Hand-over note after the customer visit

The customer is a contract electronics maker whose staff solder connectors by hand. They want an enclosed, floor-standing in-line laser soldering robot for an existing line. We expect to build about 40 a year, each set up for one customer's line. It is a middle-priced machine: cost counts, but so does quick service.

**Boards**
- 100 x 60 to 260 x 220 mm, 1 to 2 mm thick, up to 1.5 kg, with parts up to 15 mm high on both faces.
- They run right to left. The neighbours' belts are 930 mm above the floor, with the fixed edge at the front. SMEMA signals and its 5 mm clear edge apply.
- The next board should wait inside while one is soldered.

**Soldering**
- Joints anywhere more than 5 mm from the board's edge. Heated spot 0.6 mm at most, found again within 0.1 mm.
- At least 500 mm/s across the board. The tool mount must carry 5 kg.
- 0.8 mm wire on 500 g reels, changed without tools.
- The laser is already qualified: 45 W, 940 nm, 430 x 420 x 177 mm, 20 kg. Its 0.4 mm armoured fibre must not bend tighter than 100 mm radius.

**Place and supplies**
- 900 mm wide and 1200 mm deep; 2000 mm high with anything open. At most 320 kg, rolled in by hand.
- 230 V, 1.5 kW; air at 0.5 MPa; 50 mm fume hose; monitor with VESA 75 holes.
- People work beside it, so it must be laser class 1 (IEC 60825-1) while running. The operator opens it with one hand, and it stays where it is left.

We have a machine builder's usual shop and suppliers: turning, welding, printing, casting, sheet work, moulding, milling, extrusion, coating, circuit boards and wiring.

---

**What has to move, and how hard**

1. **Load cases.** A 20 mm hop between pins at 5 m/s² takes 0.13 s, so I size the axes for that acceleration. Estimated moving masses, with the 5 kg payload, are 8 kg on Z, 13 kg on X and 23 kg on Y.

2. **The board stands still and the head moves.** A table that carries a 260 mm board under a fixed head sweeps 520 mm, which leaves 120 mm a side in a 760 mm cabinet for waiting boards. A SCARA arm turns the tool as it reaches, and winds up a fibre that needs 100 mm radius. An overhead gantry with 300 x 300 x 100 mm travel avoids both.

**Getting boards in while keeping light inside**

3. **Shutters, not tunnels.** The board slots are 45 mm high. Light-trapping tunnels would need length outside the cabinet, where the 900 mm limit leaves little. A 2 mm steel shutter rises 50 mm behind each slot and laps its ends and lower edge by 15 mm. A 12 mm air cylinder gives π/4 x 12² x 0.5 = 56 N.

4. **Three belt zones: entry, work and exit.** Each has its own 0.4 N m gearmotor, about 26 N at the belt, against some 4 N to slide a 1.5 kg board. The rear rail moves on two 12 mm shafts and two linked lead screws, for widths of 50 to 250 mm. Down to 20 mm under the board, nothing reaches more than 4.8 mm in from its edge.

5. **Clamp upward.** Four cylinders of 34 N press the board's edges under fixed lips 3 mm above the belts. Along these edges the top face is then at one height for any thickness, and so is the focus.

**A bridge that stays put**

6. **Posts.** Four solid 40 x 80 mm aluminium posts, 610 mm high, stand on a 12 mm deck. Sideways, each bends about its weak axis. Brace plates, screwed on up to 215 mm above the deck, leave 395 mm free: 4 x 3EI/L³ = 5.7 kN/mm, or 0.03 mm at the X drive's 180 N. Without braces it would be 0.12 mm.

7. **X beam.** The carriage's weight twists it by at most 13 kg x 9.81 x 0.256 m = 33 N m. A closed box turns the nozzle aside by about 0.02 mm; an open section with the same walls is some 40 times softer. I accept an extrusion die for 24 m a year, so one batch will last for years.

8. **Drives.** Ball screws, directly coupled on X and Y, give stiffness without a reducer. Torque is force x lead / (2π x 0.9), before rotor inertia.

| Axis | Force needed | Torque needed | Motor gives | Lead |
|---|---|---|---|---|
| X | 65 N | 0.12 N m | 0.32 N m | 10 mm |
| Y | 115 N | 0.20 N m | 0.64 N m | 10 mm |
| Z | 118 N | 0.10 N m | 0.32 N m | 5 mm |

 Paired 708 angular contact bearings take the thrust. Y is driven on the left only, which saves a second motor and its synchronising. With the carriage far right, the yaw moment is 48 N m, or 750 N on each left guide block 64 mm apart, far below a size 15 block's rating.

9. **Z motor beside its screw.** The monitor niche passes 4 mm above the Z cover, so a motor on top of the screw has no room. It hangs behind the screw and drives it through a 1:1 toothed belt. The price: the motor's own brake can't hold the head if the belt breaks. So a second, spring-applied brake sits on the screw itself, under its foot. The head's 8 kg turn the screw with 8 x 9.81 x 0.005 / (2π) = 0.06 N m; this brake holds 0.2 N m. Both brakes close when hood or hatch opens. A belt that breaks while the machine runs can still drop the head, but behind closed covers; nothing in the model yet senses the break and closes the screw's brake.

**Light, wire and fibre to one point**

10. **Optics.** A 50.8 mm collimator and a 60 mm lens image the 0.4 mm fibre at 0.4 x 60/50.8 = 0.47 mm. A dichroic mirror turns the light down and lets the camera look along the same axis. A wider spot is made by lifting Z, which saves an aperture mechanism.

11. **Fibre.** The drag chains bend at 36 and 38 mm radius, too tight for it. It stands in a free arch between a gland on the right rear post and a steel tube on the head, bent at 105 mm. The gantry's other leads and the gas hose cross X and Y in the chains.

12. **Wire feeder on the carriage.** A reel fixed to the cabinet would push soft 0.8 mm wire through a long moving liner. Carrying the 0.5 kg reel shortens that path. The feed motor gives 0.15 N m / 6 mm = 25 N. The carriage brings the reel to a rear hatch with knurled nuts. The wire always arrives from the left, where a tall part close to the joint is in its way.

**Opening the front with one hand**

13. **Lift-up hood.** A side-hinged door would swing some 630 mm into the aisle; the hood comes forward 250 mm at most. It weighs an estimated 3.6 kg: 3.6 x 9.81 x 0.55 = 19 N m at most. Two hinges, with 8 N m of spring and 4 N m of friction each, hold 2 x (8 + 4) = 24 N m. Springs of 6.5 N m would hold 21 N m, and so little margin could drop the hood on someone's hands. Shut or fully open, the hood still loads the hinges with about 15 N m, so the springs' 16 N m can't raise it against 8 N m of friction. Lifting takes about (19 - 16 + 8) / 0.7 = 16 N at the grip. A 500 N magnet locks it.

14. **Base and safety.** The frame is welded from 40 x 40 x 4 mm tube. The laser sits lowest and draws out forward once door and fascia are off. Four 100 kg castors hang 4 mm clear when the feet are down. Stop button, hood and hatch drop two contactors in series. An open slot cuts the laser's interlock and the servos' torque.

**How 40 a year are made**

- Frame: S235 tube, sawn, drilled and welded. The 4 mm wall takes M4 threads directly.
- Cabinet covers: 1.5 or 2 mm DC01, laser-cut, folded or rolled, powder-coated; earth points are masked. Equipment trays are 2 mm galvanised sheet with clinch nuts.
- Hood: 5052 aluminium, welded. Window: green filter acrylic, bent hot.
- Gantry and conveyor plates: 6061, milled from two sides where possible, other holes in jigs. Dowels fix what must return to its place.
- Optics mounts: 6061, turned or milled, anodised black.
- Drive shafts: 303 stainless. Feed roller: hardened 420. Seals: EPDM and foam, cut from sheet.
- Bought: rails, screws, motors, cylinders, lenses, laser, controls and fasteners.

**Order of assembly**

1. Weld and coat the frame; fit feet, castors, trays and the wired electrical plate.
2. Build the conveyor on the bench. Fit shutters, posts, braces and conveyor to the deck, then the deck to the frame.
3. Fit both Y beams and hang the X beam. Run the bridge to set the idle rail parallel before tightening it.
4. Fit Z unit, feeder, chains and the finished head.
5. Fit side panels, cheeks and apron; slide in the laser; add fascia, door, roof, hood and monitor.
6. Fit the inlet panel and lay the cables, the fibre last. Close the rear; test earth and interlocks; calibrate.

**Check against the brief**

- Board sizes and mass: met; widths 50 to 250 mm, thickness 0.6 to 2.4 mm.
- Parts 15 mm high: met for passing through, with about 20 mm above and below; within about 15 mm left of a joint they foul the needle. The buyer must say whether any board has one there; if so, the needle needs a mount on the right as well.
- Belt height, direction and fixed edge: met, 930 mm, right to left, front. Clear edge: 4.8 mm, or 5.0 mm with the board's play, leaves nothing for the tolerance of board and rail, so lips must be shorter and clamp blades thinner. SMEMA signals: sockets fitted, exchange to be tested.
- Next board waits inside: met up to about 200 mm long, if it enters before soldering starts, since an open slot stops the laser; two boards of 260 mm leave only 8 mm between stop and shutter, so longer ones are to be tested.
- Reach: met in travel, only the leading 3.5 mm is out of it; missed beside the lips. At their top, 3 mm above the board, the beam is 1.6 mm wide, so they shade joints up to 5.6 mm from the edge and must be bevelled too.
- Speed: met, 10 mm x 50 rev/s = 500 mm/s.
- Payload 5 kg: met, 118 N needed of about 340 N after belt losses. The two Z guide blocks see 118 N x 0.067 m + 40 N x 0.166 m = 15 N m, of some 70 N m.
- Spot: met by calculation in focus, 0.47 mm. Each mm off focus adds 0.38 mm, so a board bowed by over 0.34 mm misses the 0.6 mm. How Z is to follow its height has to be worked out.
- Return within 0.1 mm: to be tested. The board's 0.2 mm play alone is more, so the camera must find marks on each board. The left posts alone take the Y reaction and can give 0.12 mm at the full 360 N, so the head must settle before it solders.
- Reel change without tools: met; knurled nuts hold the hatch, a knurled screw the reel.
- Laser and fibre: the unit fits. The tube is bent at 105 mm, so that a 9 mm fibre pulled tight in its 11.3 mm bore keeps 105 - 1.15 = 104 mm; a bend of 100 mm would let it down to 99 mm. Tube and free arch are to be tested at every corner of travel.
- Size: met at rest, missed while the hood swings; 798 mm wide, about 1040 mm deep with its leads, 1170 mm deep and 1760 mm high open. While it swings, the hood passes through 1260 mm of depth, 60 mm more than the limit. The hood's lower edge must rise some 80 mm, over a taller apron, until it comes forward 180 mm at most. The key to the front door's bolts drops 18 mm behind the front, where that apron would lean into its way; the bolts' new place and the reach to the conveyor have to be worked out.
- Mass: estimated 250 to 280 kg, met; to be weighed. On an uneven floor three castors carry it, 300 kg at most, too close to an estimate of 280 kg: stronger ones are needed.
- Power: rated loads add to about 1.0 kW before losses; to be tested, since listed input currents add to more than 1.5 kVA.
- Air, fume hose, VESA 75: met; cylinders for 0.5 MPa, a 50 mm spigot, holes 75 mm apart.
- Laser class 1: to be tested, once the window's optical density has been worked out.
- One-hand opening: met, about 16 N at the grip, with over 4 N m of holding torque to spare.
- Price level: not costed.
- Quick service: not shown; times to change the laser and the wearing parts have to be worked out.

**Open points: the model below lacks these**

- Holds up release: shorter hood, shorter and bevelled lips, thinner clamp blades, stronger castors, Z following the board's height, a sensor for a broken Z belt that closes the screw's brake.
- Can wait for the buyer's answer: second needle mount.

design.py (build123d, millimetres) builds the pieces and their assembly, and ends with product, the parts list, where each made piece names the folder of its shop programs. Its other words: bodies: what moves as one, the first standing still; joins: how the copies of a body hold; joints: a tree, each at 0 in the pose drawn; stops: copies that meet at the end of a range; couples: gears, screws, belts and cables; springs: their two ends; cables: drawn only; order: each copy with the way it comes from, and how far; show: about six seconds of the product at work; yearly: how many are made in a year; spec: the ratings, loads, sizes and flows of such a product; drives: what moves each axis; tools: tool points with their payload. Part 1 of 6:

FILE: design.py
"""Enclosed in-line laser soldering robot: cabinet, overhead XYZ gantry, laser head, wire feeder and three-zone board conveyor.

Each unit has a datum of its own (cabinet, axis, Z unit, head, feeder, conveyor), and its pieces are drawn about it.
A screw pattern stands once; each piece that it passes takes its holes from it.
"""

import math
from itertools import product as grid

from build123d import *


UP, DOWN, RIGHT, LEFT, BACK, FRONT = (0, 0, 1), (0, 0, -1), (1, 0, 0), (-1, 0, 0), (0, 1, 0), (0, -1, 0)
INWARD, OUTWARD = "inward", "outward"  # toward and away from the middle plane, x = 0
BOTH = (-1, 1)
HERE, FLIP = Location(), Rot(180, 0, 0)
CUT = Mode.SUBTRACT

# Metric threads: pitch, tap drill, clearance hole (ISO 273), counterbore, hexagon key
PITCH = {3: 0.5, 4: 0.7, 5: 0.8, 6: 1, 8: 1.25, 16: 2}
TAP_DRILL = {3: 2.5, 4: 3.3, 5: 4.2, 6: 5, 8: 6.8}
CLEARANCE = {3: 3.4, 4: 4.5, 5: 5.5, 6: 6.6, 8: 9}
COUNTERBORE = {3: 6.5, 4: 8, 5: 10, 6: 11, 8: 15}
CAP_HEAD = {3: 5.5, 4: 7, 5: 8.5, 6: 10, 8: 13}
BUTTON_HEAD = {3: 5.7, 4: 7.6, 5: 9.5, 6: 10.5}
KEY = {"Cap": {3: 2.5, 4: 3, 5: 4, 6: 5, 8: 6}, "Button": {3: 2, 4: 2.5, 5: 3, 6: 4}, "Countersunk": {4: 2.5, 5: 3, 6: 4, 8: 5}, "Set": {3: 1.5, 4: 2}}
NUT = {3: (5.5, 2.4), 4: (7, 3.2), 5: (8, 4.7), 6: (10, 5.2), 8: (13, 4), 16: (24, 14.8), 20: (24, 5), 50: (60, 7)}  # across flats, height
SCREW_STANDARD = {"Cap": "ISO4762", "Button": "ISO7380", "Countersunk": "ISO10642", "Set": "ISO4026"}
CLINCH = {4: (5.4, 7.9), 5: (6.4, 8.7)}  # self-clinching nuts: hole, outside
DRILL_POINT = 0.3  # height of a 118 degree point over its diameter
CHAMFER = 0.5  # the lead-in of every seat, pilot bore and dowel hole
SEAT_FIT, PRESS, PILOT_PLAY = 0.008, 0.02, 0.04  # interference of a pressed bearing ring (m5, N7) and of a dowel; play round a pilot


# ---------------------------------------------------------------- features

def polar(radius, angle):
    return Vector(radius * math.cos(math.radians(angle)), radius * math.sin(math.radians(angle)))


def facing(point, way, across=None):
    """A place at the point whose z looks the given way."""
    return Location(Plane(origin=point, z_dir=way, x_dir=across))


def span(middle, size):
    return middle - size / 2, middle + size / 2


def block(x, y, z, mode=Mode.ADD):
    """A box between the limits in x, y and z."""
    with Locations((min(x), min(y), min(z))):
        Box(*(abs(b - a) for a, b in (x, y, z)), align=Align.MIN, mode=mode)


def rod(d, along, places=(HERE,), mode=Mode.ADD):
    """A cylinder between two limits along the z of each place."""
    with Locations(*(place * Pos(0, 0, sum(along) / 2) for place in places)):
        Cylinder(d / 2, abs(along[1] - along[0]), mode=mode)


def outline(*corners):
    """A sketch through the corners; a third number rounds that corner."""
    with BuildSketch(mode=Mode.PRIVATE) as sketch:
        Polygon(*(tuple(corner[:2]) for corner in corners), align=None)
        for u, v, *radius in corners:
            if radius:
                fillet(sketch.vertices().sort_by_distance((u, v, 0))[0], radius[0])
    return sketch.sketch


def rounded(u, v, radius):
    """A sketch of a rectangle between the limits, with round corners."""
    return outline((u[0], v[0], radius), (u[1], v[0], radius), (u[1], v[1], radius), (u[0], v[1], radius))


def prism(axis, sketch, along, mode=Mode.ADD):
    """Extrudes the sketch between two limits: drawn in (y, z) for "x", (x, z) for "y", (x, y) for "z"."""
    low, high = sorted(along)
    plane = {"x": Plane.YZ.offset(low), "y": Plane.XZ.offset(-high), "z": Plane.XY.offset(low)}[axis]
    extrude(plane * sketch, amount=high - low, dir=plane.z_dir, mode=mode)


def turned(*corners, place=HERE, mode=Mode.ADD):
    """Revolves a half section of (diameter, z) about the z of the place."""
    section = place * (Plane.XZ * outline(*((d / 2, *rest) for d, *rest in corners)))
    revolve(section, axis=Axis(place.position, Plane(place).z_dir), mode=mode)


def hexagon(across_flats):
    return outline(*(tuple(polar(across_flats / math.sqrt(3), 60 * k))[:2] for k in range(6)))


def walk(point, heading, moves):
    """Stations (point, heading) at the start, middle and end of each move: a flat's length, or (radius, degrees to the right)."""
    stations = [(Vector(point), heading)]
    for move in moves:
        start, heading = stations[-1]
        if isinstance(move, tuple):
            radius, angle = math.copysign(move[0], move[1]), move[1]
            centre = start + polar(radius, heading - 90)
            stations += [(centre - polar(radius, heading - part - 90), heading - part) for part in (angle / 2, angle)]
        else:
            stations += [(start + polar(part, heading), heading) for part in (move / 2, move)]
    return stations


def walk_back(point, heading, moves):
    """Where a strip starts that reaches the point by these moves."""
    start, heading = walk(point, heading + 180, [(m[0], -m[1]) if isinstance(m, tuple) else m for m in reversed(moves)])[-1]
    return start, heading - 180


def strip(point, heading, moves, thickness):
    """The section of a bent sheet: one face follows the moves, and the metal lies to its right."""
    stations = walk(point, heading, moves)
    faces = [[p + polar(depth, h - 90) for p, h in stations] for depth in (0, thickness)]
    with BuildSketch(mode=Mode.PRIVATE) as sketch:
        with BuildLine():
            for face in faces:
                for k, move in enumerate(moves):
                    if isinstance(move, tuple):
                        ThreePointArc(*face[2 * k:2 * k + 3])
                    else:
                        Line(face[2 * k], face[2 * k + 2])
            Line(faces[0][0], faces[1][0])
            Line(faces[0][-1], faces[1][-1])
        make_face()
    return sketch.sketch


def folded(thickness, *corners):
    """The section of a sheet folded at the corners, with an inside radius of one thickness; the metal lies to the right."""
    legs = [Vector(b) - Vector(a) for a, b in zip(corners, corners[1:])]
    headings = [math.degrees(math.atan2(leg.Y, leg.X)) for leg in legs]
    moves, taken = [], 0
    for leg, before, after in zip(legs, headings, headings[1:]):
        angle = (before - after + 180) % 360 - 180
        radius = thickness * (2 if angle > 0 else 1)
        setback = radius * math.tan(math.radians(abs(angle) / 2))
        moves += [leg.length - taken - setback, (radius, angle)]
        taken = setback
    return strip(corners[0], headings[0], [*moves, legs[-1].length - taken], thickness)


class Pattern:
    """A pattern of like fasteners. units: the datum of each unit that has the pattern; body: the body of each."""

    patterns = []

    def __init__(self, name, d, length, way, points, units, body):
        self.name, self.d, self.length = name, d, length
        ways = [(math.copysign(1, p[0]) * (1 if way == OUTWARD else -1), 0, 0) if way in (INWARD, OUTWARD) else way for p in points]
        self.seats = [facing(p, w) for p, w in zip(points, ways)]
        self.places = [unit * seat for unit in units for seat in self.seats]
        first = len(Pattern.places_of(self.name))
        self.copies = [f"{self.name}-{first + k + 1}" for k in range(len(self.places))]
        self.bodies = [name for name in ([body] * len(units) if isinstance(body, str) else body) for _ in points]
        Pattern.patterns.append(self)

    @staticmethod
    def places_of(name):
        return [place for pattern in Pattern.patterns if pattern.name == name for place in pattern.places]

    def seen_from(self, datum):
        return self.seats if datum is None else [datum.inverse() * place for place in self.places]


class Screws(Pattern):
    """points: under the heads; way: where the heads look."""

    def __init__(self, kind, d, length, way, points, units=(HERE,), body="cabinet"):
        super().__init__(f"{kind} screw M{d}x{length}" + ", thread lock" * (kind in ("Button", "Set") and d < 5), d, length, way, points, units, body)
        self.kind, self.standard = kind, f"{SCREW_STANDARD[kind]} M{d}x{length}"


class Dowels(Pattern):
    """points: in the joint face, which halves the dowels; way: from the piece that they are pressed into, to the one that slips over them."""

    def __init__(self, d, length, way, points, units=(HERE,), body="cabinet", name=None):
        super().__init__(name or f"Dowel {d}x{length}", d, length, way, points, units, body)
        self.standard = f"ISO2338 {d}x{length}"


def clearance(*patterns, datum=None):
    """Clearance holes, countersunk for countersunk screws. datum: the piece's own, if the pattern is given about another."""
    for screws in patterns:
        rod(CLEARANCE[screws.d], (-screws.length - 2, 0.5), screws.seen_from(datum), CUT)
        if screws.kind == "Countersunk":
            rim = round(2.24 * screws.d + 0.1, 1)
            with Locations(*screws.seen_from(datum)):
                Cone(0, rim / 2, rim / 2, align=(Align.CENTER, Align.CENTER, Align.MAX), mode=CUT)


def counterbored(*patterns, datum=None):
    clearance(*patterns, datum=datum)
    for screws in patterns:
        rod(COUNTERBORE[screws.d], (0, 40), screws.seen_from(datum), CUT)


def tapped(*patterns, datum=None, through=None):
    """Tapped holes: blind, with room under the tip and the drill's point, or running "through" so far past the tip."""
    for screws in patterns:
        seats, pitch, core = screws.seen_from(datum), PITCH[screws.d], TAP_DRILL[screws.d]
        if through is not None:
            rod(screws.d, (-screws.length - through, 6 if screws.kind == "Set" else 0), seats, CUT)
            continue
        thread = screws.length + math.ceil(3 * pitch) / 2 + 0.5
        drilled = thread + math.ceil(4 * pitch) / 2
        for seat in seats:
            turned((0, 0), (screws.d, 0), (screws.d, -thread), (core, -thread), (core, -drilled), (0, -drilled - DRILL_POINT * core), place=seat, mode=CUT)


def fitted_bore(d, depth, places=(HERE,)):
    """A bore along the z of each place, with a lead-in at its mouth."""
    for place in places:
        turned((0, 0), (d + 2 * CHAMFER, 0), (d, CHAMFER), (d, depth), (0, depth), place=place, mode=CUT)


def dowel_holes(*patterns, pressed=False, datum=None, through=None):
    """Reamed holes on the pressed or the slipping side: blind, or "through" so much metal."""
    for dowels in patterns:
        d, core, depth = dowels.d + (-PRESS if pressed else PRESS), dowels.d - 0.1, dowels.length / 2 + 0.5
        for seat in dowels.seen_from(datum):
            mouth = seat * FLIP if pressed else seat
            if through:
                fitted_bore(d, through, [mouth])
            else:
                turned((0, 0), (d + 2 * CHAMFER, 0), (d, CHAMFER), (d, depth), (core, depth), (core, depth + 1), (0, depth + 1 + DRILL_POINT * core),
                       place=mouth, mode=CUT)


def slots(axis, middles, travel, d, along, rotation=0):
    """Slots in which screws of that size have so much travel."""
    with BuildSketch(mode=Mode.PRIVATE) as sketch:
        with Locations(*middles):
            SlotCenterToCenter(travel, CLEARANCE[d], rotation)
    prism(axis, sketch.sketch, along, CUT)


def clinch_holes(*patterns, datum=None):
    for screws in patterns:
        rod(CLINCH[screws.d][0], (-screws.length, 0), screws.seen_from(datum), CUT)


def sockets(screws, grip, depth, datum=None):
    """The tapped holes of a bought unit, which begin one grip under the heads."""
    rod(screws.d, (-grip - depth, -grip), screws.seen_from(datum), CUT)


def thread(d, place, along, male=False, pitch=None):
    ends = [[round(v, 3) for v in (place * Pos(0, 0, z)).position] for z in along]
    return {"male": male, "d": d, "pitch": pitch or PITCH[d], "from": ends[0], "to": ends[1]}


def socket_threads(screws, grip, depth, datum=None):
    return [thread(screws.d, seat, (-grip, -grip - depth)) for seat in screws.seen_from(datum)]


# ---------------------------------------------------------------- cabinet: datum on the floor, under the middle of the front face

SKIN, TRAY, RIB = 1.5, 2, 4  # sheet of the covers, of what carries equipment, of ribs and stands
FOLD = 2 * SKIN  # outside radius of a cover's bends
HALF_WIDTH, OPENING = 380, 316
FRONT_RADIUS, FRONT_SPRING, FRONT_SWEEP = 940, 720, 60  # the curved front rises from FRONT_SPRING through FRONT_SWEEP degrees
BLEND_FLAT, BLEND_RADIUS = 5, 325
FRONT_CURVE = [(FRONT_RADIUS, FRONT_SWEEP), BLEND_FLAT, (BLEND_RADIUS, 90 - FRONT_SWEEP)]
ROOF_START, HEIGHT, _ = walk((0, FRONT_SPRING), 90, FRONT_CURVE)[-1][0]


def on_front(angle, depth=0):
    """(y, z) of the point so many degrees up the curved front and so deep under it."""
    offset = polar(FRONT_RADIUS - depth, 180 - angle)
    return FRONT_RADIUS + offset.X, FRONT_SPRING + offset.Y


def front_place(x, angle, depth=0):
    """A place on the curved front: z looks out, y up along it."""
    return facing((x, *on_front(angle, depth)), (0, *tuple(polar(1, 180 - angle))[:2]), RIGHT)


def rib_place(side, angle, depth):
    """A place on the side of the work opening: z looks into the opening, x deeper under the front."""
    return facing((side * OPENING, *on_front(angle, depth)), (-side, 0, 0), (0, *tuple(polar(1, -angle))[:2]))


def front_corners(depth):
    """The two round corners of the side profile, at that depth."""
    low, high = FRONT_RADIUS - depth, BLEND_RADIUS - depth
    return [(depth, FRONT_SPRING + low * math.tan(math.radians(FRONT_SWEEP / 2)), low),
            (ROOF_START - high * math.tan(math.radians(45 - FRONT_SWEEP / 2)), HEIGHT - depth, high)]


def front_band(angles, depths):
    """A sketch of the sector between two angles and two depths of the curved front."""
    return strip(on_front(angles[0], depths[0]), 90 - angles[0], [(FRONT_RADIUS - depths[0], angles[1] - angles[0])], depths[1] - depths[0])


# Welded base frame of square tube, whose wall is one diameter of the M4 screws in it
TUBE, TUBE_WALL, TUBE_RADIUS, PANEL_THREAD = 40, 4, 6, 4
LEG_X, FRONT_LEG, REAR_LEG, UPRIGHT_Y = 340, 50, 915, 680
FRAME_FRONT, FRAME_REAR = FRONT_LEG - TUBE / 2, REAR_LEG + TUBE / 2
FRAME_BOTTOM, FRAME_TOP, SHELF_Z = 77, 663, 338.5
LOW_RAIL, MID_RAIL, TOP_RAIL = FRAME_BOTTOM + TUBE / 2, SHELF_Z - TUBE / 2, FRAME_TOP - TUBE / 2
PAN_Z = FRAME_BOTTOM + TUBE
CROSS_LENGTH, SIDE_LENGTH, UPRIGHT_LENGTH = 2 * LEG_X - TUBE, REAR_LEG - FRONT_LEG - TUBE, TOP_RAIL - LOW_RAIL - TUBE
CROSS_HOLES, FACE_HOLES, LEG_HOLES, INLET_HOLES = (-270, -90, 90, 270), (-250, 250), (200, 520), (585, 650)
CORNERS = [Location((side * LEG_X, y, FRAME_BOTTOM), (0, 0, turn)) for y, turn in ((FRONT_LEG, 0), (REAR_LEG, 180)) for side in BOTH]
SIDE_RAILS = [Pos(side * LEG_X, (FRONT_LEG + REAR_LEG) / 2, z) for z in (LOW_RAIL, TOP_RAIL) for side in BOTH]
UPRIGHTS = [Pos(side * LEG_X, UPRIGHT_Y, PAN_Z) for side in BOTH]
CROSS_RAILS = [Location((0, y, z), (0, 0, 0 if y == FRONT_LEG else 180)) for z in (LOW_RAIL, MID_RAIL, TOP_RAIL)
               for y in (FRONT_LEG, UPRIGHT_Y, REAR_LEG) if (y, z) != (REAR_LEG, MID_RAIL)]

FOOT_PLATE, FOOT_PLATE_WIDTH, FOOT_PLATE_Y = 8, 60, (-18, 125)
FOOT_PAD, FOOT_CONE, FOOT_THREAD, FOOT_STUD = (80, 14), (52, 30), 16, (42, 120)
CASTOR_Y, CASTOR_HOLES, CASTOR_BASE, CASTOR_WHEEL, CASTOR_DROP = 90, 19, 2.5, 50, 40
FEET = [corner * Pos(0, 0, -FRAME_BOTTOM) for corner in CORNERS]
CASTORS = [corner * Pos(0, CASTOR_Y, -FOOT_PLATE) for corner in CORNERS]
CASTOR_SCREWS = Screws("Button", 6, 10, DOWN, [(i * CASTOR_HOLES, j * CASTOR_HOLES, -CASTOR_BASE) for i, j in grid(BOTH, BOTH)], CASTORS)

# Deck and what lies under it
DECK, DECK_HALF, DECK_Y = 12, 376, (FRAME_FRONT, FRAME_REAR - 2)
DECK_TOP = FRAME_TOP + DECK
DECK_PORTS = [Pos(x, y, DECK_TOP) for x, y in ((-280, 860), (-90, 140), (285, 860))]  # ways for the gantry's leads, the conveyor's, and the fibre
PORT, PORT_BORE = 64, 58
PAN_HALF, SHELF_HALF, TRAY_RIM = 316, 310, 25
SHELF_RIM_Y, SHELF_TONGUE, SHELF_WINDOW = (80, 650), 290, ((-170, 170), (550, 635))  # the window lets air up, and a hand down to the laser's sockets
PLATE_HALF, PLATE_Z, PLATE_Y = 310, (150, 655), UPRIGHT_Y + TUBE / 2
PLATE = facing((0, PLATE_Y + TRAY, 0), BACK, LEFT)  # electrical plate: x to the right as seen from behind, y up
PLATE_PORTS = [Pos(-255, 400), Pos(255, 400)]
DECK_SCREWS = Screws("Cap", 6, 60, UP, [(side * LEG_X, y, DECK_TOP) for side in BOTH for y in (130, 400, 730, 875)])
SLEEVE, SLEEVE_WALL = 10, 1.5  # keeps the tube from crushing under a deck screw; its welds are dressed flush
SLEEVES = [place * Pos(0, 0, -DECK - TUBE) for place in DECK_SCREWS.places]
PAN_SCREWS = Screws("Button", PANEL_THREAD, 8, UP, [(x, y, PAN_Z + TRAY) for x in CROSS_HOLES[::3] for y in (FRONT_LEG, UPRIGHT_Y, REAR_LEG)])
SHELF_SCREWS = Screws("Button", PANEL_THREAD, 8, UP, [(x, UPRIGHT_Y, SHELF_Z + TRAY) for x in CROSS_HOLES[::3]])
PLATE_SCREWS = Screws("Button", PANEL_THREAD, 8, BACK, [(x, PLATE_Y + TRAY, z) for x in FACE_HOLES for z in (MID_RAIL, TOP_RAIL)])

# Bought cases (width, length, height), screwed down by two ears
EAR, EAR_THICKNESS, SOCKET = 14, 2, 6
LASER, COMPUTER, CONTROLLER = (430, 420, 177), (240, 200, 80), (200, 260, 130)
SERVO_DRIVE, SPEED_CONTROLLER, POWER_SUPPLY, MAINS_FILTER = (40, 150, 135), (45, 100, 80), (62, 125, 115), (55, 85, 45)
LASER_AT = Pos(0, 330, PAN_Z + TRAY)
COMPUTER_AT, CONTROLLER_AT = Pos(-150, 300, SHELF_Z + TRAY), Pos(140, 330, SHELF_Z + TRAY)
SERVO_DRIVES = [PLATE * Pos(x, 520) for x in (80, 135, 190)]
SPEED_CONTROLLERS = [PLATE * Pos(x, 520) for x in (-90, -35, 20)]
SUPPLY_AT, FILTER_AT = PLATE * Pos(-170, 520), PLATE * Pos(-270, 230)


def ear_screws(size, units, columns=(0,), sides=BOTH):
    return Screws("Button", 4, 8, UP, [(x, side * (size[1] + EAR) / 2, EAR_THICKNESS) for x in columns for side in sides], units)


# The laser's slotted rear ear slides under two keepers; with door and fascia off and two screws out, the unit draws out forward.
LASER_COLUMNS, KEEPER = (-180, 180), (6, 2.3, 12)  # neck, its height, head
LASER_SCREWS = ear_screws(LASER, [LASER_AT], LASER_COLUMNS, [-1])
KEEPERS = [Pos(x, (LASER[1] + EAR) / 2) for x in LASER_COLUMNS]
COMPUTER_SCREWS = ear_screws(COMPUTER, [COMPUTER_AT], (-90, 90))
CONTROLLER_SCREWS = ear_screws(CONTROLLER, [CONTROLLER_AT], (-80, 80))
DRIVE_SCREWS = ear_screws(SERVO_DRIVE, SERVO_DRIVES)
SPEED_SCREWS = ear_screws(SPEED_CONTROLLER, SPEED_CONTROLLERS)
SUPPLY_SCREWS = ear_screws(POWER_SUPPLY, [SUPPLY_AT])
FILTER_SCREWS = ear_screws(MAINS_FILTER, [FILTER_AT])

# Top-hat rail EN 60715, 35 x 7.5, and its devices (width, length, height)
DIN_X, DIN_WIDTH, DIN_CROWN, DIN_HEIGHT, DIN_WALL = (-220, 290), 35, 27, 7.5, 1
DIN_AT = PLATE * Pos(0, 250)
BREAKER, CONTACTOR, SAFETY_RELAY, PLC, TERMINALS = (36, 85, 70), (45, 78, 86), (23, 100, 112), (130, 90, 75), (72, 60, 45)
BREAKER_AT, RELAY_AT, PLC_AT, TERMINALS_AT = (DIN_AT * Pos(x, 0) for x in (-175, -25, 55, 162))
OUTPUTS, OUTPUTS_AT, SHUTTER_RELAY_AT = (36, 60, 45), DIN_AT * Pos(220, 0), DIN_AT * Pos(256, 0)
CONTACTORS = [DIN_AT * Pos(x, 0) for x in (-115, -65)]
DIN_SCREWS = Screws("Button", 4, 8, UP, [(x, 0, DIN_WALL) for x in (-210, -147, 280)], [DIN_AT])
EARTH_AT = Pos(-235, 175)

# Lower covers
SEAM = DECK_TOP + SKIN
SIDE_BOTTOM, SIDE_FRONT, SIDE_REAR, SIDE_FLANGE_X, LEDGE_X = 85, FRAME_FRONT - SKIN, FRAME_REAR + SKIN, 328, 356
SILL, BAND_BOTTOM, PLINTH_TOP, PLINTH_SETBACK = SHELF_Z + TRAY + SKIN, 143, 112, 20
FRONT_FLANGE, HORN_END = 62, 107  # how far the front covers' flanges reach back, and the fascia's two horns past the cheeks' ribs
# The front door stands on two pins. Two bolts, reached with a key under the open hood, lock it; without them a push tips it out, to be lifted off.
DOOR_HALF, DOOR_DEPTH, DOOR_TOP, APRON_HALF = OPENING - 1.5, 26, DECK_TOP - 1.5, OPENING - 0.3
FAN, FAN_DEPTH, FAN_HOLES, FAN_BORE, FAN_COVER, FAN_COVER_DEPTH = 120, 25, 105, 116, 128, 10
FANS = [facing((HALF_WIDTH, 330, z), RIGHT, BACK) for z in (252, 495)]
VENT_SLOT, VENT_PITCH = (90, 6), 14  # air inlets in the left side and the rear door
LUG, TOOTHED_WASHER, CLINCH_HEIGHT = 1, (5.3, 10, 0.6), 2
DOOR_BOLTS = Screws("Cap", 5, 12, UP, [(side * 140, 18, SEAM + CLINCH_HEIGHT) for side in BOTH])
DOOR_PINS = [Pos(x, 13, SILL - SKIN) for x in FACE_HOLES]
DOOR_CATCHES = [facing((x, FRAME_FRONT, TOP_RAIL), FRONT) for x in FACE_HOLES]
FAN_SCREWS = Screws("Button", 4, 16, UP, [(i * FAN_HOLES / 2, j * FAN_HOLES / 2, 5) for i, j in grid(BOTH, BOTH)], FANS)
SIDE_SCREWS = Screws("Button", PANEL_THREAD, 8, FRONT, [(side * LEG_X, SIDE_FRONT, z) for side in BOTH for z in LEG_HOLES])
REAR_DOOR_SCREWS = Screws("Button", PANEL_THREAD, 8, BACK, [(side * LEG_X, SIDE_REAR + SKIN, z) for side in BOTH for z in LEG_HOLES])
PLINTH_SCREWS = Screws("Button", PANEL_THREAD, 8, DOWN, [(x, FRONT_LEG, FRAME_BOTTOM - SKIN) for x in CROSS_HOLES])
SILL_SCREWS = Screws("Button", PANEL_THREAD, 8, UP, [(x, FRONT_LEG, SILL) for x in CROSS_HOLES])
HORN_SCREWS = Screws("Button", 5, 12, UP, [(side * 335, HORN_END - 12, SEAM) for side in BOTH])

# Fixed inlet panel between the rear door and the rear panel; the air gear is outside it, and its hose enters above the deck
INLET_Z, GLAND = (560, 740), 20
INLET = facing((0, SIDE_REAR + TRAY, 0), BACK, LEFT)  # x to the right as seen from behind, y up
GLANDS = [INLET * Pos(x, z) for x, z in ((-215, 595), (115, 705), (115, 595))]  # mains, air, the dump valve's lead
MAIN_SWITCH_AT = INLET * Pos(-130, 600)
LINE_SOCKETS, NETWORK_SOCKET_AT = [INLET * Pos(x, 595) for x in (-50, 0)], INLET * Pos(50, 595)  # SMEMA, to the machines before and after
REGULATOR, DUMP_VALVE = (50, 110, 60), (30, 110, 45)
REGULATOR_AT, DUMP_VALVE_AT = INLET * Pos(265, 650), INLET * Pos(185, 650)
REGULATOR_SCREWS, DUMP_VALVE_SCREWS = ear_screws(REGULATOR, [REGULATOR_AT]), ear_screws(DUMP_VALVE, [DUMP_VALVE_AT])
INLET_SCREWS = Screws("Button", PANEL_THREAD, 8, BACK, [(side * LEG_X, SIDE_REAR + TRAY, z) for side in BOTH for z in INLET_HOLES])

# Cheeks, roof and apron
CHEEK_BOTTOM, RIB_DEPTH, RIB_RAIL, RIB_LOBE_ANGLE, RIB_LOBE_END = SEAM + SKIN, 80, 45, 48.2, 590
RIB_LOBE = on_front(RIB_LOBE_ANGLE, RIB_DEPTH)
SLOT_Y, SLOT_Z = (180, 476), (907, 952)
LEDGE_WIDTH, LEDGE_Z = 42, (955, 977)
ROOF_HALF, ROOF_EDGE, ROOF_FLAT, ROOF_RETURN, ROOF_EAR = 305, 36.6, 10, 104, (272, 232)
ARM_SLOT_END, ROOF_FLANGE_Y, ROOF_FLANGE = 14, (650, 933), 30  # the slots end so many degrees into the blend
ROOF_LEAD = [ROOF_RETURN, (FOLD, 90 + ROOF_EDGE), ROOF_FLAT]
ROOF_UNDER = walk_back(on_front(ROOF_EDGE), 90 - ROOF_EDGE, ROOF_LEAD)[0].Y
NICHE_X, NICHE_ANGLES, NICHE_FLOOR, NICHE_BACK = (-70, 280), (37.6, 53.6), 1292.5, 384  # its back and the roof's return leave the Y bumper its stroke
NICHE_PORT, NICHE_HOLE = facing((100, NICHE_BACK, 1400), BACK), 24
COUNTER, COUNTER_BODY, COUNTER_STUDS = (72, 36, 4), (45, 22, 40), 30
COUNTER_AT = front_place(-241, 39.8)
STOP_AT, STOP_HOLE, STOP_DISC, STOP_HEAD = front_place(264, 2.1), 22.3, 60, 40  # hole to IEC 60947-5-1
DUCT_AT, DUCT = facing((-200, SIDE_REAR + SKIN, 1500), BACK), 50
PANEL_KEYS = [facing((-HALF_WIDTH, *on_front(angle, 105)), LEFT) for angle in (20, 23.5, 27)]  # reset button, key switch, emission lamp
CONTROL_HEAD, KEY_BOW = 12, 16  # how far they stand out, and the key beyond its lock

# Hatch in the rear panel, to which the carriage brings the wire feeder; it has a switch like the hood's
HATCH, HATCH_LAP = (260, 190), (9, 24)
HATCH_AT = facing((130, SIDE_REAR + SKIN, 1365), BACK, LEFT)
HATCH_STUDS = [Pos(0, j * (HATCH[1] + HATCH_LAP[1]) / 2, -SKIN) for j in BOTH]

# A shutter rises behind each board slot, laps its edges and ends under its ledge
SHUTTER_X, SHUTTER_LAP, SHUTTER_STROKE, SHUTTER_TAIL = (375, 375 + TRAY), 15, 50, 56
SHUTTER_Y = (SLOT_Y[0] - SHUTTER_LAP, SLOT_Y[1] + SHUTTER_LAP)
SHUTTER_Z = (SLOT_Z[0] - SHUTTER_LAP - SHUTTER_STROKE, LEDGE_Z[0] - 0.5 - SHUTTER_STROKE)
SHUTTER_FLAG = (552, 20)  # the end and height of the arm that the switch sees
RAM, RAM_PLATE, RAM_GUIDES, RAM_PISTON, RAM_PISTON_Z = (26, 58, 79), (81, 89), 20.5, 12, (14, 22)
RAMS = [Pos(side * LEG_X, sum(SLOT_Y) / 2, DECK_TOP) for side in BOTH]
SHUTTERS = ("left shutter", "right shutter")
RAM_SCREWS = Screws("Countersunk", 5, 20, DOWN, [(0, j * RAM_GUIDES, -DECK) for j in BOTH], RAMS)
SHUTTER_SCREWS = Screws("Button", 4, 8, UP, [(0, j * 11, RAM_PLATE[1] + TRAY) for j in BOTH], RAMS, SHUTTERS)

# Hood, drawn shut
HOOD_SKIN, HOOD_HALF, HOOD_ANGLES, HOOD_FLAT, HOOD_LIP, HOOD_TOP_LIP = 2, 315, (7.3, 34.6), 10, 20, (130, 12)
HOOD_LEAD = [HOOD_LIP, (2 * HOOD_SKIN, 90 + HOOD_ANGLES[0]), HOOD_FLAT]
HOOD_UNDER = walk_back(on_front(HOOD_ANGLES[0]), 90 - HOOD_ANGLES[0], HOOD_LEAD)[0].Y
PIVOT, HOOD_OPEN = (500, 1390), 78
HOOD = Pos(0, *PIVOT) * Rot(-HOOD_OPEN, 0, 0) * Pos(0, -PIVOT[0], -PIVOT[1])
ARM, ARM_ANGLES, ARM_DEEP, ARM_SLIM, ARM_HUB = 8, (7.1, 35.4, 51.6), 42, 32, 42
ARM_ELBOW = on_front(ARM_ANGLES[2], ARM_SLIM / 2)
ARM_LEAN = math.degrees(math.atan2(ARM_ELBOW[1] - PIVOT[1], ARM_ELBOW[0] - PIVOT[0]))
WINDOW_ANGLE, WINDOW, WINDOW_PANE, WINDOW_MARGIN = 29, (255, 55), 3, (158, 2.9)
WINDOW_STUDS = [front_place(i * 145, WINDOW_ANGLE + j * 2) * Rot(180, 0, 0) for i, j in grid(BOTH, BOTH)]
GRIP_ANGLE, GRIP, GRIP_MOUTH = 9, (208, 50, 34), (196, 1.1)
GRIP_AT = front_place(0, GRIP_ANGLE, HOOD_SKIN + 0.35)
HINGE_FLANGE, HINGE_CASE, HINGE_LUG = 28, (44, 36), (34, 58)
HINGES = [facing((side * (OPENING + RIB), *PIVOT), (side, 0, 0), BACK) for side in BOTH]
HINGE_SCREWS = Screws("Button", 6, 12, DOWN, [(y, 0, -RIB) for y in HINGE_LUG], HINGES)
HINGE_SHAFT = (HOOD_HALF - OPENING - RIB, 12)
ARM_SCREWS = Screws("Cap", 5, 16, DOWN, [(*tuple(polar(9, 90 * k))[:2], HINGE_SHAFT[0] - ARM) for k in range(4)], [HOOD * hinge for hinge in HINGES], "hood")
RIBS = [Pos(-OPENING - RIB, 0, 0), Pos(OPENING, 0, 0)]
ARMS = [HOOD * Pos(-HOOD_HALF, 0, 0), HOOD * Pos(HOOD_HALF - ARM, 0, 0)]
BUFFER, BUFFER_STUD = (16, 9), (8, 10)
BUFFER_YZ = tuple(Vector(PIVOT) + polar(90, ARM_LEAN - HOOD_OPEN) + polar((ARM_SLIM + BUFFER[0]) / 2, ARM_LEAN - HOOD_OPEN - 90))[:2]
BUFFERS = [facing((side * OPENING, *BUFFER_YZ), (-side, 0, 0)) for side in BOTH]
INTERLOCK, INTERLOCK_ANGLE, INTERLOCK_DEPTH, MAGNET, SWITCHING_GAP = (24, 44, 12), 31.5, 59, (20, 44, 5), 3  # the switch closes at 7 mm
ACTUATOR_OFF = (INTERLOCK[0] + MAGNET[0]) / 2 + SWITCHING_GAP
# Facing the switch, a magnet locks the hood on its seals, and reports it shut only while the armature lies on it; a work lamp is below
GUARD_LOCK, ARMATURE, LAMP_ANGLE = (22, 70, 25), (27.8, 60, 12), 25
INTERLOCK_AT, GUARD_LOCK_AT = (rib_place(side, INTERLOCK_ANGLE, INTERLOCK_DEPTH) for side in BOTH)
LAMP_AT = rib_place(1, LAMP_ANGLE, INTERLOCK_DEPTH)
MAGNET_AT, ARMATURE_AT = (place * Pos(-ACTUATOR_OFF, 0, OPENING - HOOD_HALF + ARM) for place in (INTERLOCK_AT, GUARD_LOCK_AT))
HATCH_MAGNET_AT = HATCH_AT * Pos((HATCH[0] - MAGNET[0]) / 2 - 1, 0) * FLIP
HATCH_SWITCH_AT = HATCH_MAGNET_AT * Pos(ACTUATOR_OFF, 0, SKIN)


def case_screws(kind, length, size, units, body="cabinet"):
    """Two screws through a flat case."""
    return Screws(kind, 4, length, UP, [(0, j * 12, size[2]) for j in BOTH], units, body)


INTERLOCK_SCREWS = case_screws("Button", 16, INTERLOCK, [INTERLOCK_AT, LAMP_AT])
MAGNET_SCREWS = case_screws("Button", 12, MAGNET, [HOOD * MAGNET_AT], "hood")
GUARD_LOCK_SCREWS = case_screws("Cap", 30, GUARD_LOCK, [GUARD_LOCK_AT])
ARMATURE_SCREWS = case_screws("Cap", 20, ARMATURE, [HOOD * ARMATURE_AT], "hood")
HATCH_SWITCH_SCREWS = case_screws("Button", 16, INTERLOCK, [HATCH_SWITCH_AT])
HATCH_MAGNET_SCREWS = case_screws("Button", 10, MAGNET, [HATCH_MAGNET_AT])

# The seals keep light in and bear no pressure: the shut hood rests on one, its arms on two more, and its top lip wipes 1.5 mm into a fourth.
SEAL, SEAL_Y, APRON_SWEEP, APRON_RETURN = 4, (10, 36), 5.2, 52
APRON_TOP = HOOD_UNDER - SEAL
TOP_SEAL, TOP_SEAL_Y = 10, (178.5, 198)
LIP_HALF, SIDE_SEAL_START, SIDE_SEAL_DEPTHS = HOOD_HALF - ARM - 0.2, 6.6, (ARM_DEEP - 1.5, ARM_DEEP + 4.5)
# Under each slot of the roof the arm swings in a closed pocket: the cheek's rib, a skirt on the roof, and a foam strip between the two
POCKET_SEAL, POCKET_SEAL_WIDTH, SKIRT_FOOT = 13, 6, (188, 250)
BRACKET, BRACKET_WIDTH, BRACKET_HOLES, ROOF_BRACKET_Y = 30, 20, (20, 16), 274  # angles that tie roof and apron to the ribs
BRACKETS = [Location((-OPENING, ROOF_BRACKET_Y, ROOF_UNDER + SKIN)), Location((OPENING, ROOF_BRACKET_Y, ROOF_UNDER + SKIN), (0, 0, 180)),
            Location((-OPENING, 48, APRON_TOP - SKIN), (180, 0, 0)), Location((OPENING, 48, APRON_TOP - SKIN), (0, 180, 0))]
BRACKET_RIB_SCREWS = Screws("Button", 4, 6, RIGHT, [(TRAY, 0, BRACKET_HOLES[1])], BRACKETS)
BRACKET_SCREWS = Screws("Button", 4, 8, DOWN, [(BRACKET_HOLES[0], 0, -SKIN)], BRACKETS)
APRON_SCREWS = Screws("Button", 5, 12, UP, [(x, FRONT_LEG, SEAM) for x in (-210, -70, 70, 210)])
CHEEK_SCREWS = Screws("Button", 5, 12, UP, [(side * 365, y, CHEEK_BOTTOM) for side in BOTH for y in (110, 270, 680, 890)])
ROOF_SCREWS = Screws("Button", 4, 6, INWARD, [(side * (OPENING - SKIN), y, HEIGHT - 20) for side in BOTH for y in (680, 890)])
REAR_POINTS = [*((side * 350, z) for side in BOTH for z in (760, 1120, 1480)), *((side * 150, HEIGHT - 20) for side in BOTH)]
REAR_SCREWS = Screws("Button", 5, 8, BACK, [(x, SIDE_REAR + SKIN, z) for x, z in REAR_POINTS])
CLINCH_NUTS = [facing((x, FRAME_REAR, z), FRONT) for x, z in REAR_POINTS]
WALL_SCREWS, AIR_GEAR_SCREWS = (DRIVE_SCREWS, SPEED_SCREWS, SUPPLY_SCREWS, FILTER_SCREWS), (REGULATOR_SCREWS, DUMP_VALVE_SCREWS)

# Earth points, masked from every coat: a screw in each plate, a stud in each cover
EARTHED_PLATES = {"Electrical plate-1": PLATE * EARTH_AT, "Deck-1": facing((-190, 860, DECK_TOP), UP, LEFT),
                  **{f"Cheek rib-{k + 1}": facing((side * OPENING, 62, 715), (-side, 0, 0), BACK) for k, side in enumerate(BOTH)}}
EARTHED_COVERS = {"Rear door-1": facing((200, SIDE_REAR, 200), FRONT, LEFT), "Front door-1": facing((DOOR_HALF - SKIN, 15, 420), LEFT, DOWN),
                  "Inlet panel-1": facing((255, SIDE_REAR, 600), FRONT, DOWN), "Rear panel-1": facing((-120, SIDE_REAR, 800), FRONT, DOWN),
                  "Roof-1": facing((-230, FRAME_REAR, HEIGHT - 20), FRONT, LEFT), "Apron-1": facing((0, 40, SEAM), UP, BACK)}
EARTHED = {**EARTHED_PLATES, **EARTHED_COVERS}
EARTH_SCREWS = Screws("Cap", 5, 8, UP, [(0, 0, TOOTHED_WASHER[2] + LUG)], list(EARTHED_PLATES.values()))


def under_tray(grip, *patterns, sheet=TRAY):
    return [place * Pos(0, 0, -grip - sheet) * FLIP for screws in patterns for place in screws.places]


TRAY_NUTS = {"Floor pan-1": under_tray(EAR_THICKNESS, LASER_SCREWS) + [LASER_AT * keeper * Pos(0, 0, -TRAY) * FLIP for keeper in KEEPERS],
             "Shelf-1": under_tray(EAR_THICKNESS, COMPUTER_SCREWS, CONTROLLER_SCREWS), "Inlet panel-1": under_tray(EAR_THICKNESS, *AIR_GEAR_SCREWS),
             "Rear panel-1": under_tray(INTERLOCK[2], HATCH_SWITCH_SCREWS, sheet=SKIN), "Reel hatch-1": under_tray(MAGNET[2], HATCH_MAGNET_SCREWS),
             "Electrical plate-1": under_tray(EAR_THICKNESS, *WALL_SCREWS) + under_tray(DIN_WALL, DIN_SCREWS),
             **{f"Panel bracket-{k + 1}": [place] for k, place in enumerate(under_tray(SKIN, BRACKET_SCREWS))}}

# Monitor, 12.1 inch, VESA 75
MONITOR, SCREEN, VESA = (312, 230, 42), (248, 184), 75
MONITOR_AT = facing((101, 282, 1435), FRONT, RIGHT)
STAND_WIDTH, STAND_FOOT = 110, 97
MONITOR_SCREWS = Screws("Button", 4, 10, DOWN, [(i * VESA / 2, j * VESA / 2, -RIB) for i, j in grid(BOTH, BOTH)], [MONITOR_AT])
STAND_STUDS = [Pos(MONITOR_AT.position.X + i * 35, MONITOR_AT.position.Y + y, NICHE_FLOOR - TRAY) for i in BOTH for y in (25, 85)]
MOUSE, MOUSE_AT = (118, 58, 25), Pos(55, 229, NICHE_FLOOR)
KEYPAD, KEYPAD_AT = (112, 66, 20), Pos(208, 233, NICHE_FLOOR)


# ---------------------------------------------------------------- gantry: each axis has its datum under the middle of its rail, x along it, z off its bed

HEAD_X, HEAD_Y, PASS_LINE, BOARD_EDGE = -68, 490, 930, 200
TRAVEL, Z_TRAVEL, Z_LIFT, OVERRUN = 300, 100, 40, 2  # the head stands Z_LIFT under the top of its stroke
Y_MIDDLE = BOARD_EDGE + TRAVEL / 2

# Four solid posts, milled to length together; a brace plate ties each pair across, against the X drive's reaction.
POST, POST_RADIUS, POST_X, POST_Y, POST_TOP, POST_HOLES = (40, 80), 3, 335, (560, 796), 1285, 20
POSTS = [Location((side * POST_X, y, DECK_TOP), (0, 0, turn)) for side in BOTH for y, turn in zip(POST_Y, (0, 180))]
POST_FOOT_SCREWS = Screws("Countersunk", 8, 30, DOWN, [(0, j * POST_HOLES, -DECK) for j in BOTH], POSTS)
POST_FOOT_DOWELS, POST_TOP_DOWELS = Dowels(6, 16, DOWN, [(0, 0, 0)], POSTS), Dowels(6, 16, UP, [(0, 0, POST_TOP - DECK_TOP)], POSTS)
BRACE, BRACE_Z, BRACE_PORT, BRACE_PORTS = 3, (5, 230), 32, [facing((side * 200, 0, 35), BACK) for side in BOTH]
BRACES = [Pos(POST_X, 0, 0) * post * Pos(0, POST[1] / 2 + BRACE, 0) for post in POSTS[:2]]
BRACE_SCREWS = Screws("Cap", 6, 16, BACK, [(i * 10, POST[1] / 2 + BRACE, z) for i in BOTH for z in (35, 215)], POSTS)
SHUTTER_SWITCH, SHUTTER_SWITCH_Z = (24, 44, 18), SHUTTER_Z[0] + SHUTTER_FLAG[1] + SHUTTER_STROKE - 1  # it closes in the last millimetre
SHUTTER_SWITCHES = [facing((side * (POST_X + POST[0] / 2), SHUTTER_FLAG[0] - SHUTTER_SWITCH[0] / 2, SHUTTER_SWITCH_Z), (side, 0, 0), (0, side, 0))
                    for side in BOTH]
SHUTTER_SWITCH_SCREWS = Screws("Cap", 4, 20, UP, [(0, j * 15, 12) for j in BOTH], SHUTTER_SWITCHES)
ROOF_PLUG, ROOF_PLUG_AT = (26, 68, 22), facing((-POST_X, POST_Y[0] - POST[1] / 2, 1108), FRONT, RIGHT)  # parts the roof's lead from the deck's
ROOF_PLUG_SCREWS = case_screws("Cap", 30, ROOF_PLUG, [ROOF_PLUG_AT])
FIBRE_BRACKET, FIBRE_GLAND_AT = (36, 70, 20), Pos(POST_X, 885, 1190)  # width, height, reach past the gland
FIBRE_BRACKET_SCREWS = Screws("Cap", 5, 16, BACK, [(POST_X, POST_Y[1] + POST[1] / 2 + RIB, FIBRE_GLAND_AT.position.Z - z) for z in (28, 58)])

# Size 15 profile rail, 12 mm ball screw and their bearings, alike on X and Y
RAIL, RAIL_LENGTH, RAIL_PITCH, RAIL_SEAT = 15, 440, 60, 9.7
BLOCK, BLOCK_HOLES, BLOCK_AT, BLOCK_THREAD = (61.4, 34, 28), 26, 32, {4: 5, 3: 3.5}
SLIDER_LENGTH, SLIDER_Y, SLIDER_PAD, SLIDER_Z = 126, (-19, 64), 20, (BLOCK[2], 40, 52)
# Rails and blocks lie against milled shoulders. The idle Y rail has none: running the bridge sets it parallel before it is screwed down.
SHOULDER, SHOULDER_Y = 3, (-12, -RAIL / 2)
SCREW_Y, SCREW_Z, SCREW, JOURNAL, DRIVE_END, LEAD, Z_LEAD = 42, 22, 12, 8, 6, 10, 5
NUT_AT, NUT_BRACKET, NUT_BODY, NUT_FLANGE, NUT_END = -8, (28, 42, 16), 24, (40, 30, 10), 16
BUMPER, RETAINER, BEARING_BLOCK, BEARING_BORE, BEARING_WIDTH, BEARING_SHOULDER, LOCK_NUT = (22, 14, 8), 3, (17, 42, 16), 22, 7, 18, 9
BEARING_SEAT, BEARING_FOOT = BEARING_BORE + 0.01, (33, 6)  # H7: the standing outer rings slide in, and only the turning inner rings are pressed
NIP = 0.2  # a pair of thrust bearings stands so far out of its seat, so that the retainer clamps it without play
FLAT = 0.5  # depth of the flat under a set screw
NUT_FACE = -NUT_BRACKET[0] / 2 - NUT_FLANGE[2]
FIXED_END = NUT_AT + NUT_END + TRAVEL / 2 + OVERRUN + BUMPER[2] + RETAINER
FREE_END = NUT_AT + NUT_FACE - TRAVEL / 2 - OVERRUN - BUMPER[2] - RETAINER
COUPLING_AT = FIXED_END + 2 * BEARING_WIDTH + LOCK_NUT + 2
SCREW_END = COUPLING_AT + 12
# Servo motors: flange, bolt circle, pilot, shaft, shaft length, flange thickness
SERVO_100, SERVO_200, SERVO_LENGTH, BRAKE_LENGTH = (40, 46, 30, 8, 25, 5), (60, 70, 50, 14, 30, 6), 69, 40
X_MOTOR_AT, Y_MOTOR_AT, X_MOTOR_PLATE, Y_MOTOR_PLATE, X_MOTOR_FOOT = 235, 240, 12, 12, (18, 6)
BEARINGS = {"608": (8, 22, 7), "623": (3, 10, 4), "6803": (17, 26, 5)}  # bore, outside, width; a 708 has the sizes of a 608
X_COUPLING, Y_COUPLING = (20, 26), (30, 32)

BEAM_BACK, Y_RAIL_X, Y_BEAM, Y_BEAM_Y, Y_BEAM_FRONT = 256, 295, 20, (-12, 68), 228  # the X beam's middle lies BEAM_BACK behind the laser beam
X_BEAM_X, X_BEAM_Y, X_BEAM_DEPTH, X_BEAM_WALLS, X_BEAM_LIP = (-288, 306), (-32, 64), 70, (10, 12, 6), (55, 12, 4)
X_RAIL_Z = 1216
X_BEAM_STOCK = 1  # the section carries so much more on the faces that are milled
Y_AXES = [Location((side * Y_RAIL_X, Y_MIDDLE + BEAM_BACK, POST_TOP + Y_BEAM), (0, 0, -90 * side)) for side in BOTH]
X_AXIS = facing((0, HEAD_Y + BEAM_BACK - X_BEAM_DEPTH / 2, X_RAIL_Z), FRONT, RIGHT)
AXES, DRIVEN_AXES = [*Y_AXES, X_AXIS], [Y_AXES[0], X_AXIS]
SLIDERS = [Y_AXES[0] * Pos(HEAD_Y - Y_MIDDLE, 0), Y_AXES[1] * Pos(Y_MIDDLE - HEAD_Y, 0), X_AXIS * Pos(HEAD_X, 0)]
BLOCKS = [slider * Pos(i * BLOCK_AT, 0) for slider in SLIDERS for i in BOTH]
ON_SCREW = Pos(0, SCREW_Y, SCREW_Z)
ALONG_X = facing((0, 0, 0), RIGHT, BACK)
BALL_SCREWS = [axis * ON_SCREW * ALONG_X for axis in DRIVEN_AXES]
BEARING_BLOCKS = [axis * ON_SCREW * Location((x, 0, 0), (0, 0, turn)) for axis in DRIVEN_AXES for x, turn in ((FIXED_END + NIP, 0), (FREE_END, 180))]

RAIL_SCREWS = Screws("Cap", 4, 20, UP, [((k - 3.5) * RAIL_PITCH, 0, RAIL_SEAT) for k in range(8)], AXES, ("cabinet", "cabinet", "bridge"))
BLOCK_SCREWS = Screws("Cap", 4, 16, UP, [(i * BLOCK_AT + j * BLOCK_HOLES / 2, k * BLOCK_HOLES / 2, BLOCK[2] + 11.5) for i, j, k in grid(BOTH, BOTH, BOTH)],
                      SLIDERS, ("bridge", "bridge", "carriage"))
END_BODIES = ("cabinet", "cabinet", "bridge", "bridge")
BEARING_BLOCK_SCREWS = Screws("Cap", 4, 40, UP, [(BEARING_BLOCK[0] / 2, j * 15.5, 10) for j in BOTH], BEARING_BLOCKS, END_BODIES)
BEARING_FOOT_SCREWS = Screws("Cap", 4, 16, UP, [(BEARING_FOOT[0] - 5, j * 15.5, BEARING_FOOT[1] - SCREW_Z) for j in BOTH], BEARING_BLOCKS, END_BODIES)
BEARING_DOWELS = Dowels(4, 12, UP, [(BEARING_BLOCK[0] + 3.5, j * 15.5, -SCREW_Z) for j in BOTH], BEARING_BLOCKS, END_BODIES)
POST_TOP_SCREWS = Screws("Cap", 8, 30, UP, [(0, j * POST_HOLES, POST_TOP - DECK_TOP + 11) for j in BOTH], POSTS)
Y_PLATE_SCREWS = Screws("Cap", 5, 16, RIGHT, [(Y_MOTOR_AT - 5.5, SCREW_Y + j * 15, -Y_BEAM / 2 - 2) for j in BOTH], Y_AXES[:1])
X_PLATE_SCREWS = Screws("Cap", 5, 16, UP, [(X_MOTOR_AT - X_MOTOR_PLATE - 11, SCREW_Y + j * 15, X_MOTOR_FOOT[1]) for j in BOTH], [X_AXIS], "bridge")
Y_PLATE_DOWELS = Dowels(4, 12, RIGHT, [(Y_MOTOR_AT - Y_MOTOR_PLATE, y, -Y_BEAM / 2 - 2) for y in (SCREW_Y - 25, SCREW_Y)], Y_AXES[:1])
X_PLATE_DOWELS = Dowels(4, 12, UP, [(X_MOTOR_AT - X_MOTOR_PLATE - 11, SCREW_Y + j * 7, 0) for j in BOTH], [X_AXIS], "bridge")
Y_MOTOR, X_MOTOR = Y_AXES[0] * facing((Y_MOTOR_AT, SCREW_Y, SCREW_Z), LEFT, BACK) * Rot(0, 0, 90), X_AXIS * facing((X_MOTOR_AT, SCREW_Y, SCREW_Z), LEFT, BACK)

HANGER, HANGER_FOOT, HANGER_LIP = 12, 46, (4, 5)  # the lip hooks over the slider and sets the bridge's height
HANGER_BOTTOM = X_RAIL_Z + X_BEAM_Y[1] - POST_TOP - Y_BEAM
HANGER_SCREWS = Screws("Cap", 6, 25, FRONT, [(x, SLIDER_Y[0] - HANGER, SLIDER_Z[1]) for x in (-BLOCK_AT, 0, BLOCK_AT)], SLIDERS[:2], "bridge")
BEAM_SCREWS = Screws("Cap", 6, 20, UP, [(i * 18, SLIDER_Y[0] - y, HANGER_BOTTOM + HANGER) for i in BOTH for y in (20, 37)], SLIDERS[:2], "bridge")
BEAM_DOWELS = Dowels(6, 16, UP, [(i * 28, SLIDER_Y[0] - 28.5, HANGER_BOTTOM) for i in BOTH], SLIDERS[:2], "bridge")  # reamed with X set square to Y
X_COVER_Y, X_COVER_Z = (-8, 53), SLIDER_Z[2] + 3.5

X_COVER_SCREWS = Screws("Button", 4, 8, OUTWARD, [(x + math.copysign(SKIN, x), y, -X_BEAM_WALLS[0] / 2) for x in X_BEAM_X for y in (3, 42)], [X_AXIS], "bridge")
X_BEAM_PORT, X_BEAM_PORT_D = Pos(268, 3), 20


# ---------------------------------------------------------------- Z unit: datum on the laser beam's axis, level with the foot of the side plates

Z_BASE = 1080
Z_UNIT = Pos(HEAD_X, HEAD_Y, Z_BASE)
Z_SIDE_X, Z_SIDE_Y, Z_SIDE_HEIGHT, Z_SHOULDER = (30, 46), (67, 152), 163, 2
Z_RAIL_X = sum(Z_SIDE_X) / 2
Z_BACK_HALF, Z_BACK_Y, Z_BACK_HEIGHT, Z_BACK_WAIST, Z_BACK_RIB = 62, (Z_SIDE_Y[1], 164), 202, 114, (5, 10)
Z_TOP, Z_TOP_HALF, Z_BOTTOM, Z_PLATE_FRONT = 17, 58.5, 12, 56
Z_SCREW_Y, Z_MOTOR_Y = 72, 117
# The motor hangs from a plate that slides in a recess of the top plate and tensions the belt
Z_MOTOR_PLATE, Z_MOTOR_TRAVEL, Z_MOTOR_RECESS, Z_MOTOR_WINDOW = (64, 44, 6), 6, (88, 2), (45, 48)
Z_MOTOR_SEAT = Z_SIDE_HEIGHT + Z_TOP - Z_MOTOR_RECESS[1]
Z_RAIL, Z_RAIL_Z, Z_RAIL_PITCH, Z_BLOCK, Z_BLOCK_HOLES = (12, 8), (4, 159), 25, (45.4, 27, 13), 20  # size 12 miniature rail
Z_NUT = Z_SIDE_HEIGHT - RETAINER - BUMPER[2] - OVERRUN - NUT_END - Z_LIFT
SLIDE_HALF, SLIDE_Y, SLIDE_Z, SLIDE_PAD = 54, (44, Z_SIDE_Y[0] - Z_BLOCK[2]), (Z_NUT - 52, Z_NUT + 24), (36, 34)
Z_COVER_FRONT, Z_COVER_Z, Z_COVER_BACK = 39, (122, 206.5), 145
PULLEY, PULLEY_TEETH, PULLEY_WIDTH, PULLEY_HUB_LENGTH, BELT_WIDTH, BELT_THICKNESS = 18.3, 20, 16, 7, 6, 1.2  # 3 mm pitch
Z_PULLEY = Z_SIDE_HEIGHT + 2 * BEARING_WIDTH + LOCK_NUT + 1
Z_SCREW_AT = Z_UNIT * facing((0, Z_SCREW_Y, 0), FRONT, UP)
Z_MOTOR = Z_UNIT * Pos(0, Z_MOTOR_Y, Z_MOTOR_SEAT)
Z_PORT, Z_PORT_D = facing((0, Z_MOTOR_Y, 100), RIGHT), 20
Z_RAILS = [Z_UNIT * facing((i * Z_RAIL_X, Z_SIDE_Y[0], 0), FRONT, UP) for i in BOTH]
Z_SIDES = [Z_UNIT * Pos(i * Z_RAIL_X, 0, 0) for i in BOTH]

NUTS = [SLIDERS[0] * ON_SCREW * Pos(NUT_AT, 0), SLIDERS[2] * ON_SCREW * Pos(NUT_AT, 0), Z_SCREW_AT * Pos(Z_NUT, 0)]
Z_FIXED_END = Z_SIDE_HEIGHT - NIP
RETAINERS = [*(place * Pos(-gap, 0) for place, gap in zip(BEARING_BLOCKS, (NIP, 0, NIP, 0))), *(Z_SCREW_AT * Pos(z, 0) for z in (Z_FIXED_END, -Z_BOTTOM))]
BUMPERS = [*(place * ALONG_X * Pos(0, 0, -RETAINER - BUMPER[2]) for place in RETAINERS[:-1]), Z_SCREW_AT * ALONG_X]
FIXED_ENDS = [RETAINERS[k] * ALONG_X for k in (0, 2, 4)]
FLOAT = 3  # the far bearings stand free of their blocks' shoulders
Z_FREE_END = BEARING_WIDTH - Z_BOTTOM + 1
FREE_BEARINGS = [*(RETAINERS[k] * ALONG_X * Pos(0, 0, FLOAT) for k in (1, 3)), Z_SCREW_AT * ALONG_X * Pos(0, 0, Z_FREE_END - BEARING_WIDTH)]
CARRIERS = ("bridge", "carriage", "head")
NUT_SCREWS = Screws("Cap", 4, 16, LEFT, [(NUT_FACE, *tuple(polar(16, a))[:2]) for a in (30, 150, 210, 330)], NUTS, CARRIERS)
NUT_BRACKET_SCREWS = Screws("Cap", 5, 12, UP, [(7, j * 15.5, SLIDER_Z[1] - SCREW_Z + 4.5) for j in BOTH], NUTS, CARRIERS)
# The retainer's screw heads pass between the nut's, so that the bumper has its stroke
RETAINER_SCREWS = Screws("Cap", 3, 8, LEFT, [(-RETAINER, j * 8, k * 12) for j, k in grid(BOTH, BOTH)], RETAINERS, (*END_BODIES, "carriage", "carriage"))
Y_MOTOR_SCREWS = Screws("Cap", 5, 16, DOWN, [(*tuple(polar(SERVO_200[1] / 2, 45 + 90 * k))[:2], -SERVO_200[5]) for k in range(4)], [Y_MOTOR])
SMALL_MOTOR_SCREWS = Screws("Cap", 4, 12, DOWN, [(*tuple(polar(SERVO_100[1] / 2, a))[:2], -SERVO_100[5]) for a in (45, 225)], [X_MOTOR, Z_MOTOR],
                            ("bridge", "carriage"))
Z_BACK_SCREWS = Screws("Cap", 5, 16, BACK, [(0, Z_BACK_Y[1] - 5.5, z) for z in (25, 80, 140)], Z_SIDES, "carriage")
Z_TOP_SCREWS = Screws("Cap", 5, 20, UP, [(0, y, Z_SIDE_HEIGHT + 11) for y in (90, 128)], Z_SIDES, "carriage")
Z_BOTTOM_SCREWS = Screws("Cap", 5, 16, DOWN, [(0, y, -6.5) for y in (90, 128)], Z_SIDES, "carriage")
Z_RAIL_SCREWS = Screws("Cap", 3, 10, UP, [(Z_RAIL_Z[0] + 15 + k * Z_RAIL_PITCH, 0, 3.5) for k in range(6)], Z_RAILS, "carriage")
Z_BLOCK_SCREWS = Screws("Cap", 3, 10, UP, [(Z_NUT + i * Z_BLOCK_HOLES / 2, j * Z_BLOCK_HOLES / 2, Z_BLOCK[2] + 7) for i, j in grid(BOTH, BOTH)], Z_RAILS,
                        "head")
Z_MOUNT_ROWS = (SLIDER_Y[0] + Z_BACK_RIB[1] / 2, SLIDER_Y[1] - Z_BACK_RIB[1] / 2)
Z_MOUNT_SCREWS = Screws("Cap", 5, 25, UP, [(i * 55, y, SLIDER_Z[2] + Z_BACK_RIB[0] + Z_BACK_Y[1] - Z_BACK_Y[0]) for i in BOTH for y in Z_MOUNT_ROWS],
                        SLIDERS[2:], "carriage")
Z_MOUNT_DOWELS = Dowels(4, 12, UP, [(i * 30, Z_MOUNT_ROWS[1], SLIDER_Z[2]) for i in BOTH], SLIDERS[2:], "carriage")
Z_BACK_DOWELS = Dowels(4, 12, BACK, [(0, Z_BACK_Y[0], z) for z in (10, 154)], Z_SIDES, "carriage")
Z_MOTOR_PLATE_SCREWS = Screws("Cap", 4, 16, UP, [(i * 27, j * 13, Z_MOTOR_PLATE[2]) for i, j in grid(BOTH, BOTH)], [Z_MOTOR], "carriage")
Z_COVER_SCREWS = Screws("Button", 3, 8, OUTWARD, [(i * (Z_TOP_HALF + SKIN), y, Z_SIDE_HEIGHT + Z_TOP / 2) for i in BOTH for y in (72, 110)], [Z_UNIT],
                        "carriage")
Z_PULLEYS = [Z_UNIT * Pos(0, y, Z_PULLEY) for y in (Z_SCREW_Y, Z_MOTOR_Y)]

# A switch at each end of each stroke sees the nut or its bracket; the first of a pair is also the axis's home
LIMIT, Z_LIMIT = (10, 27, 5), (10, 27, 8)
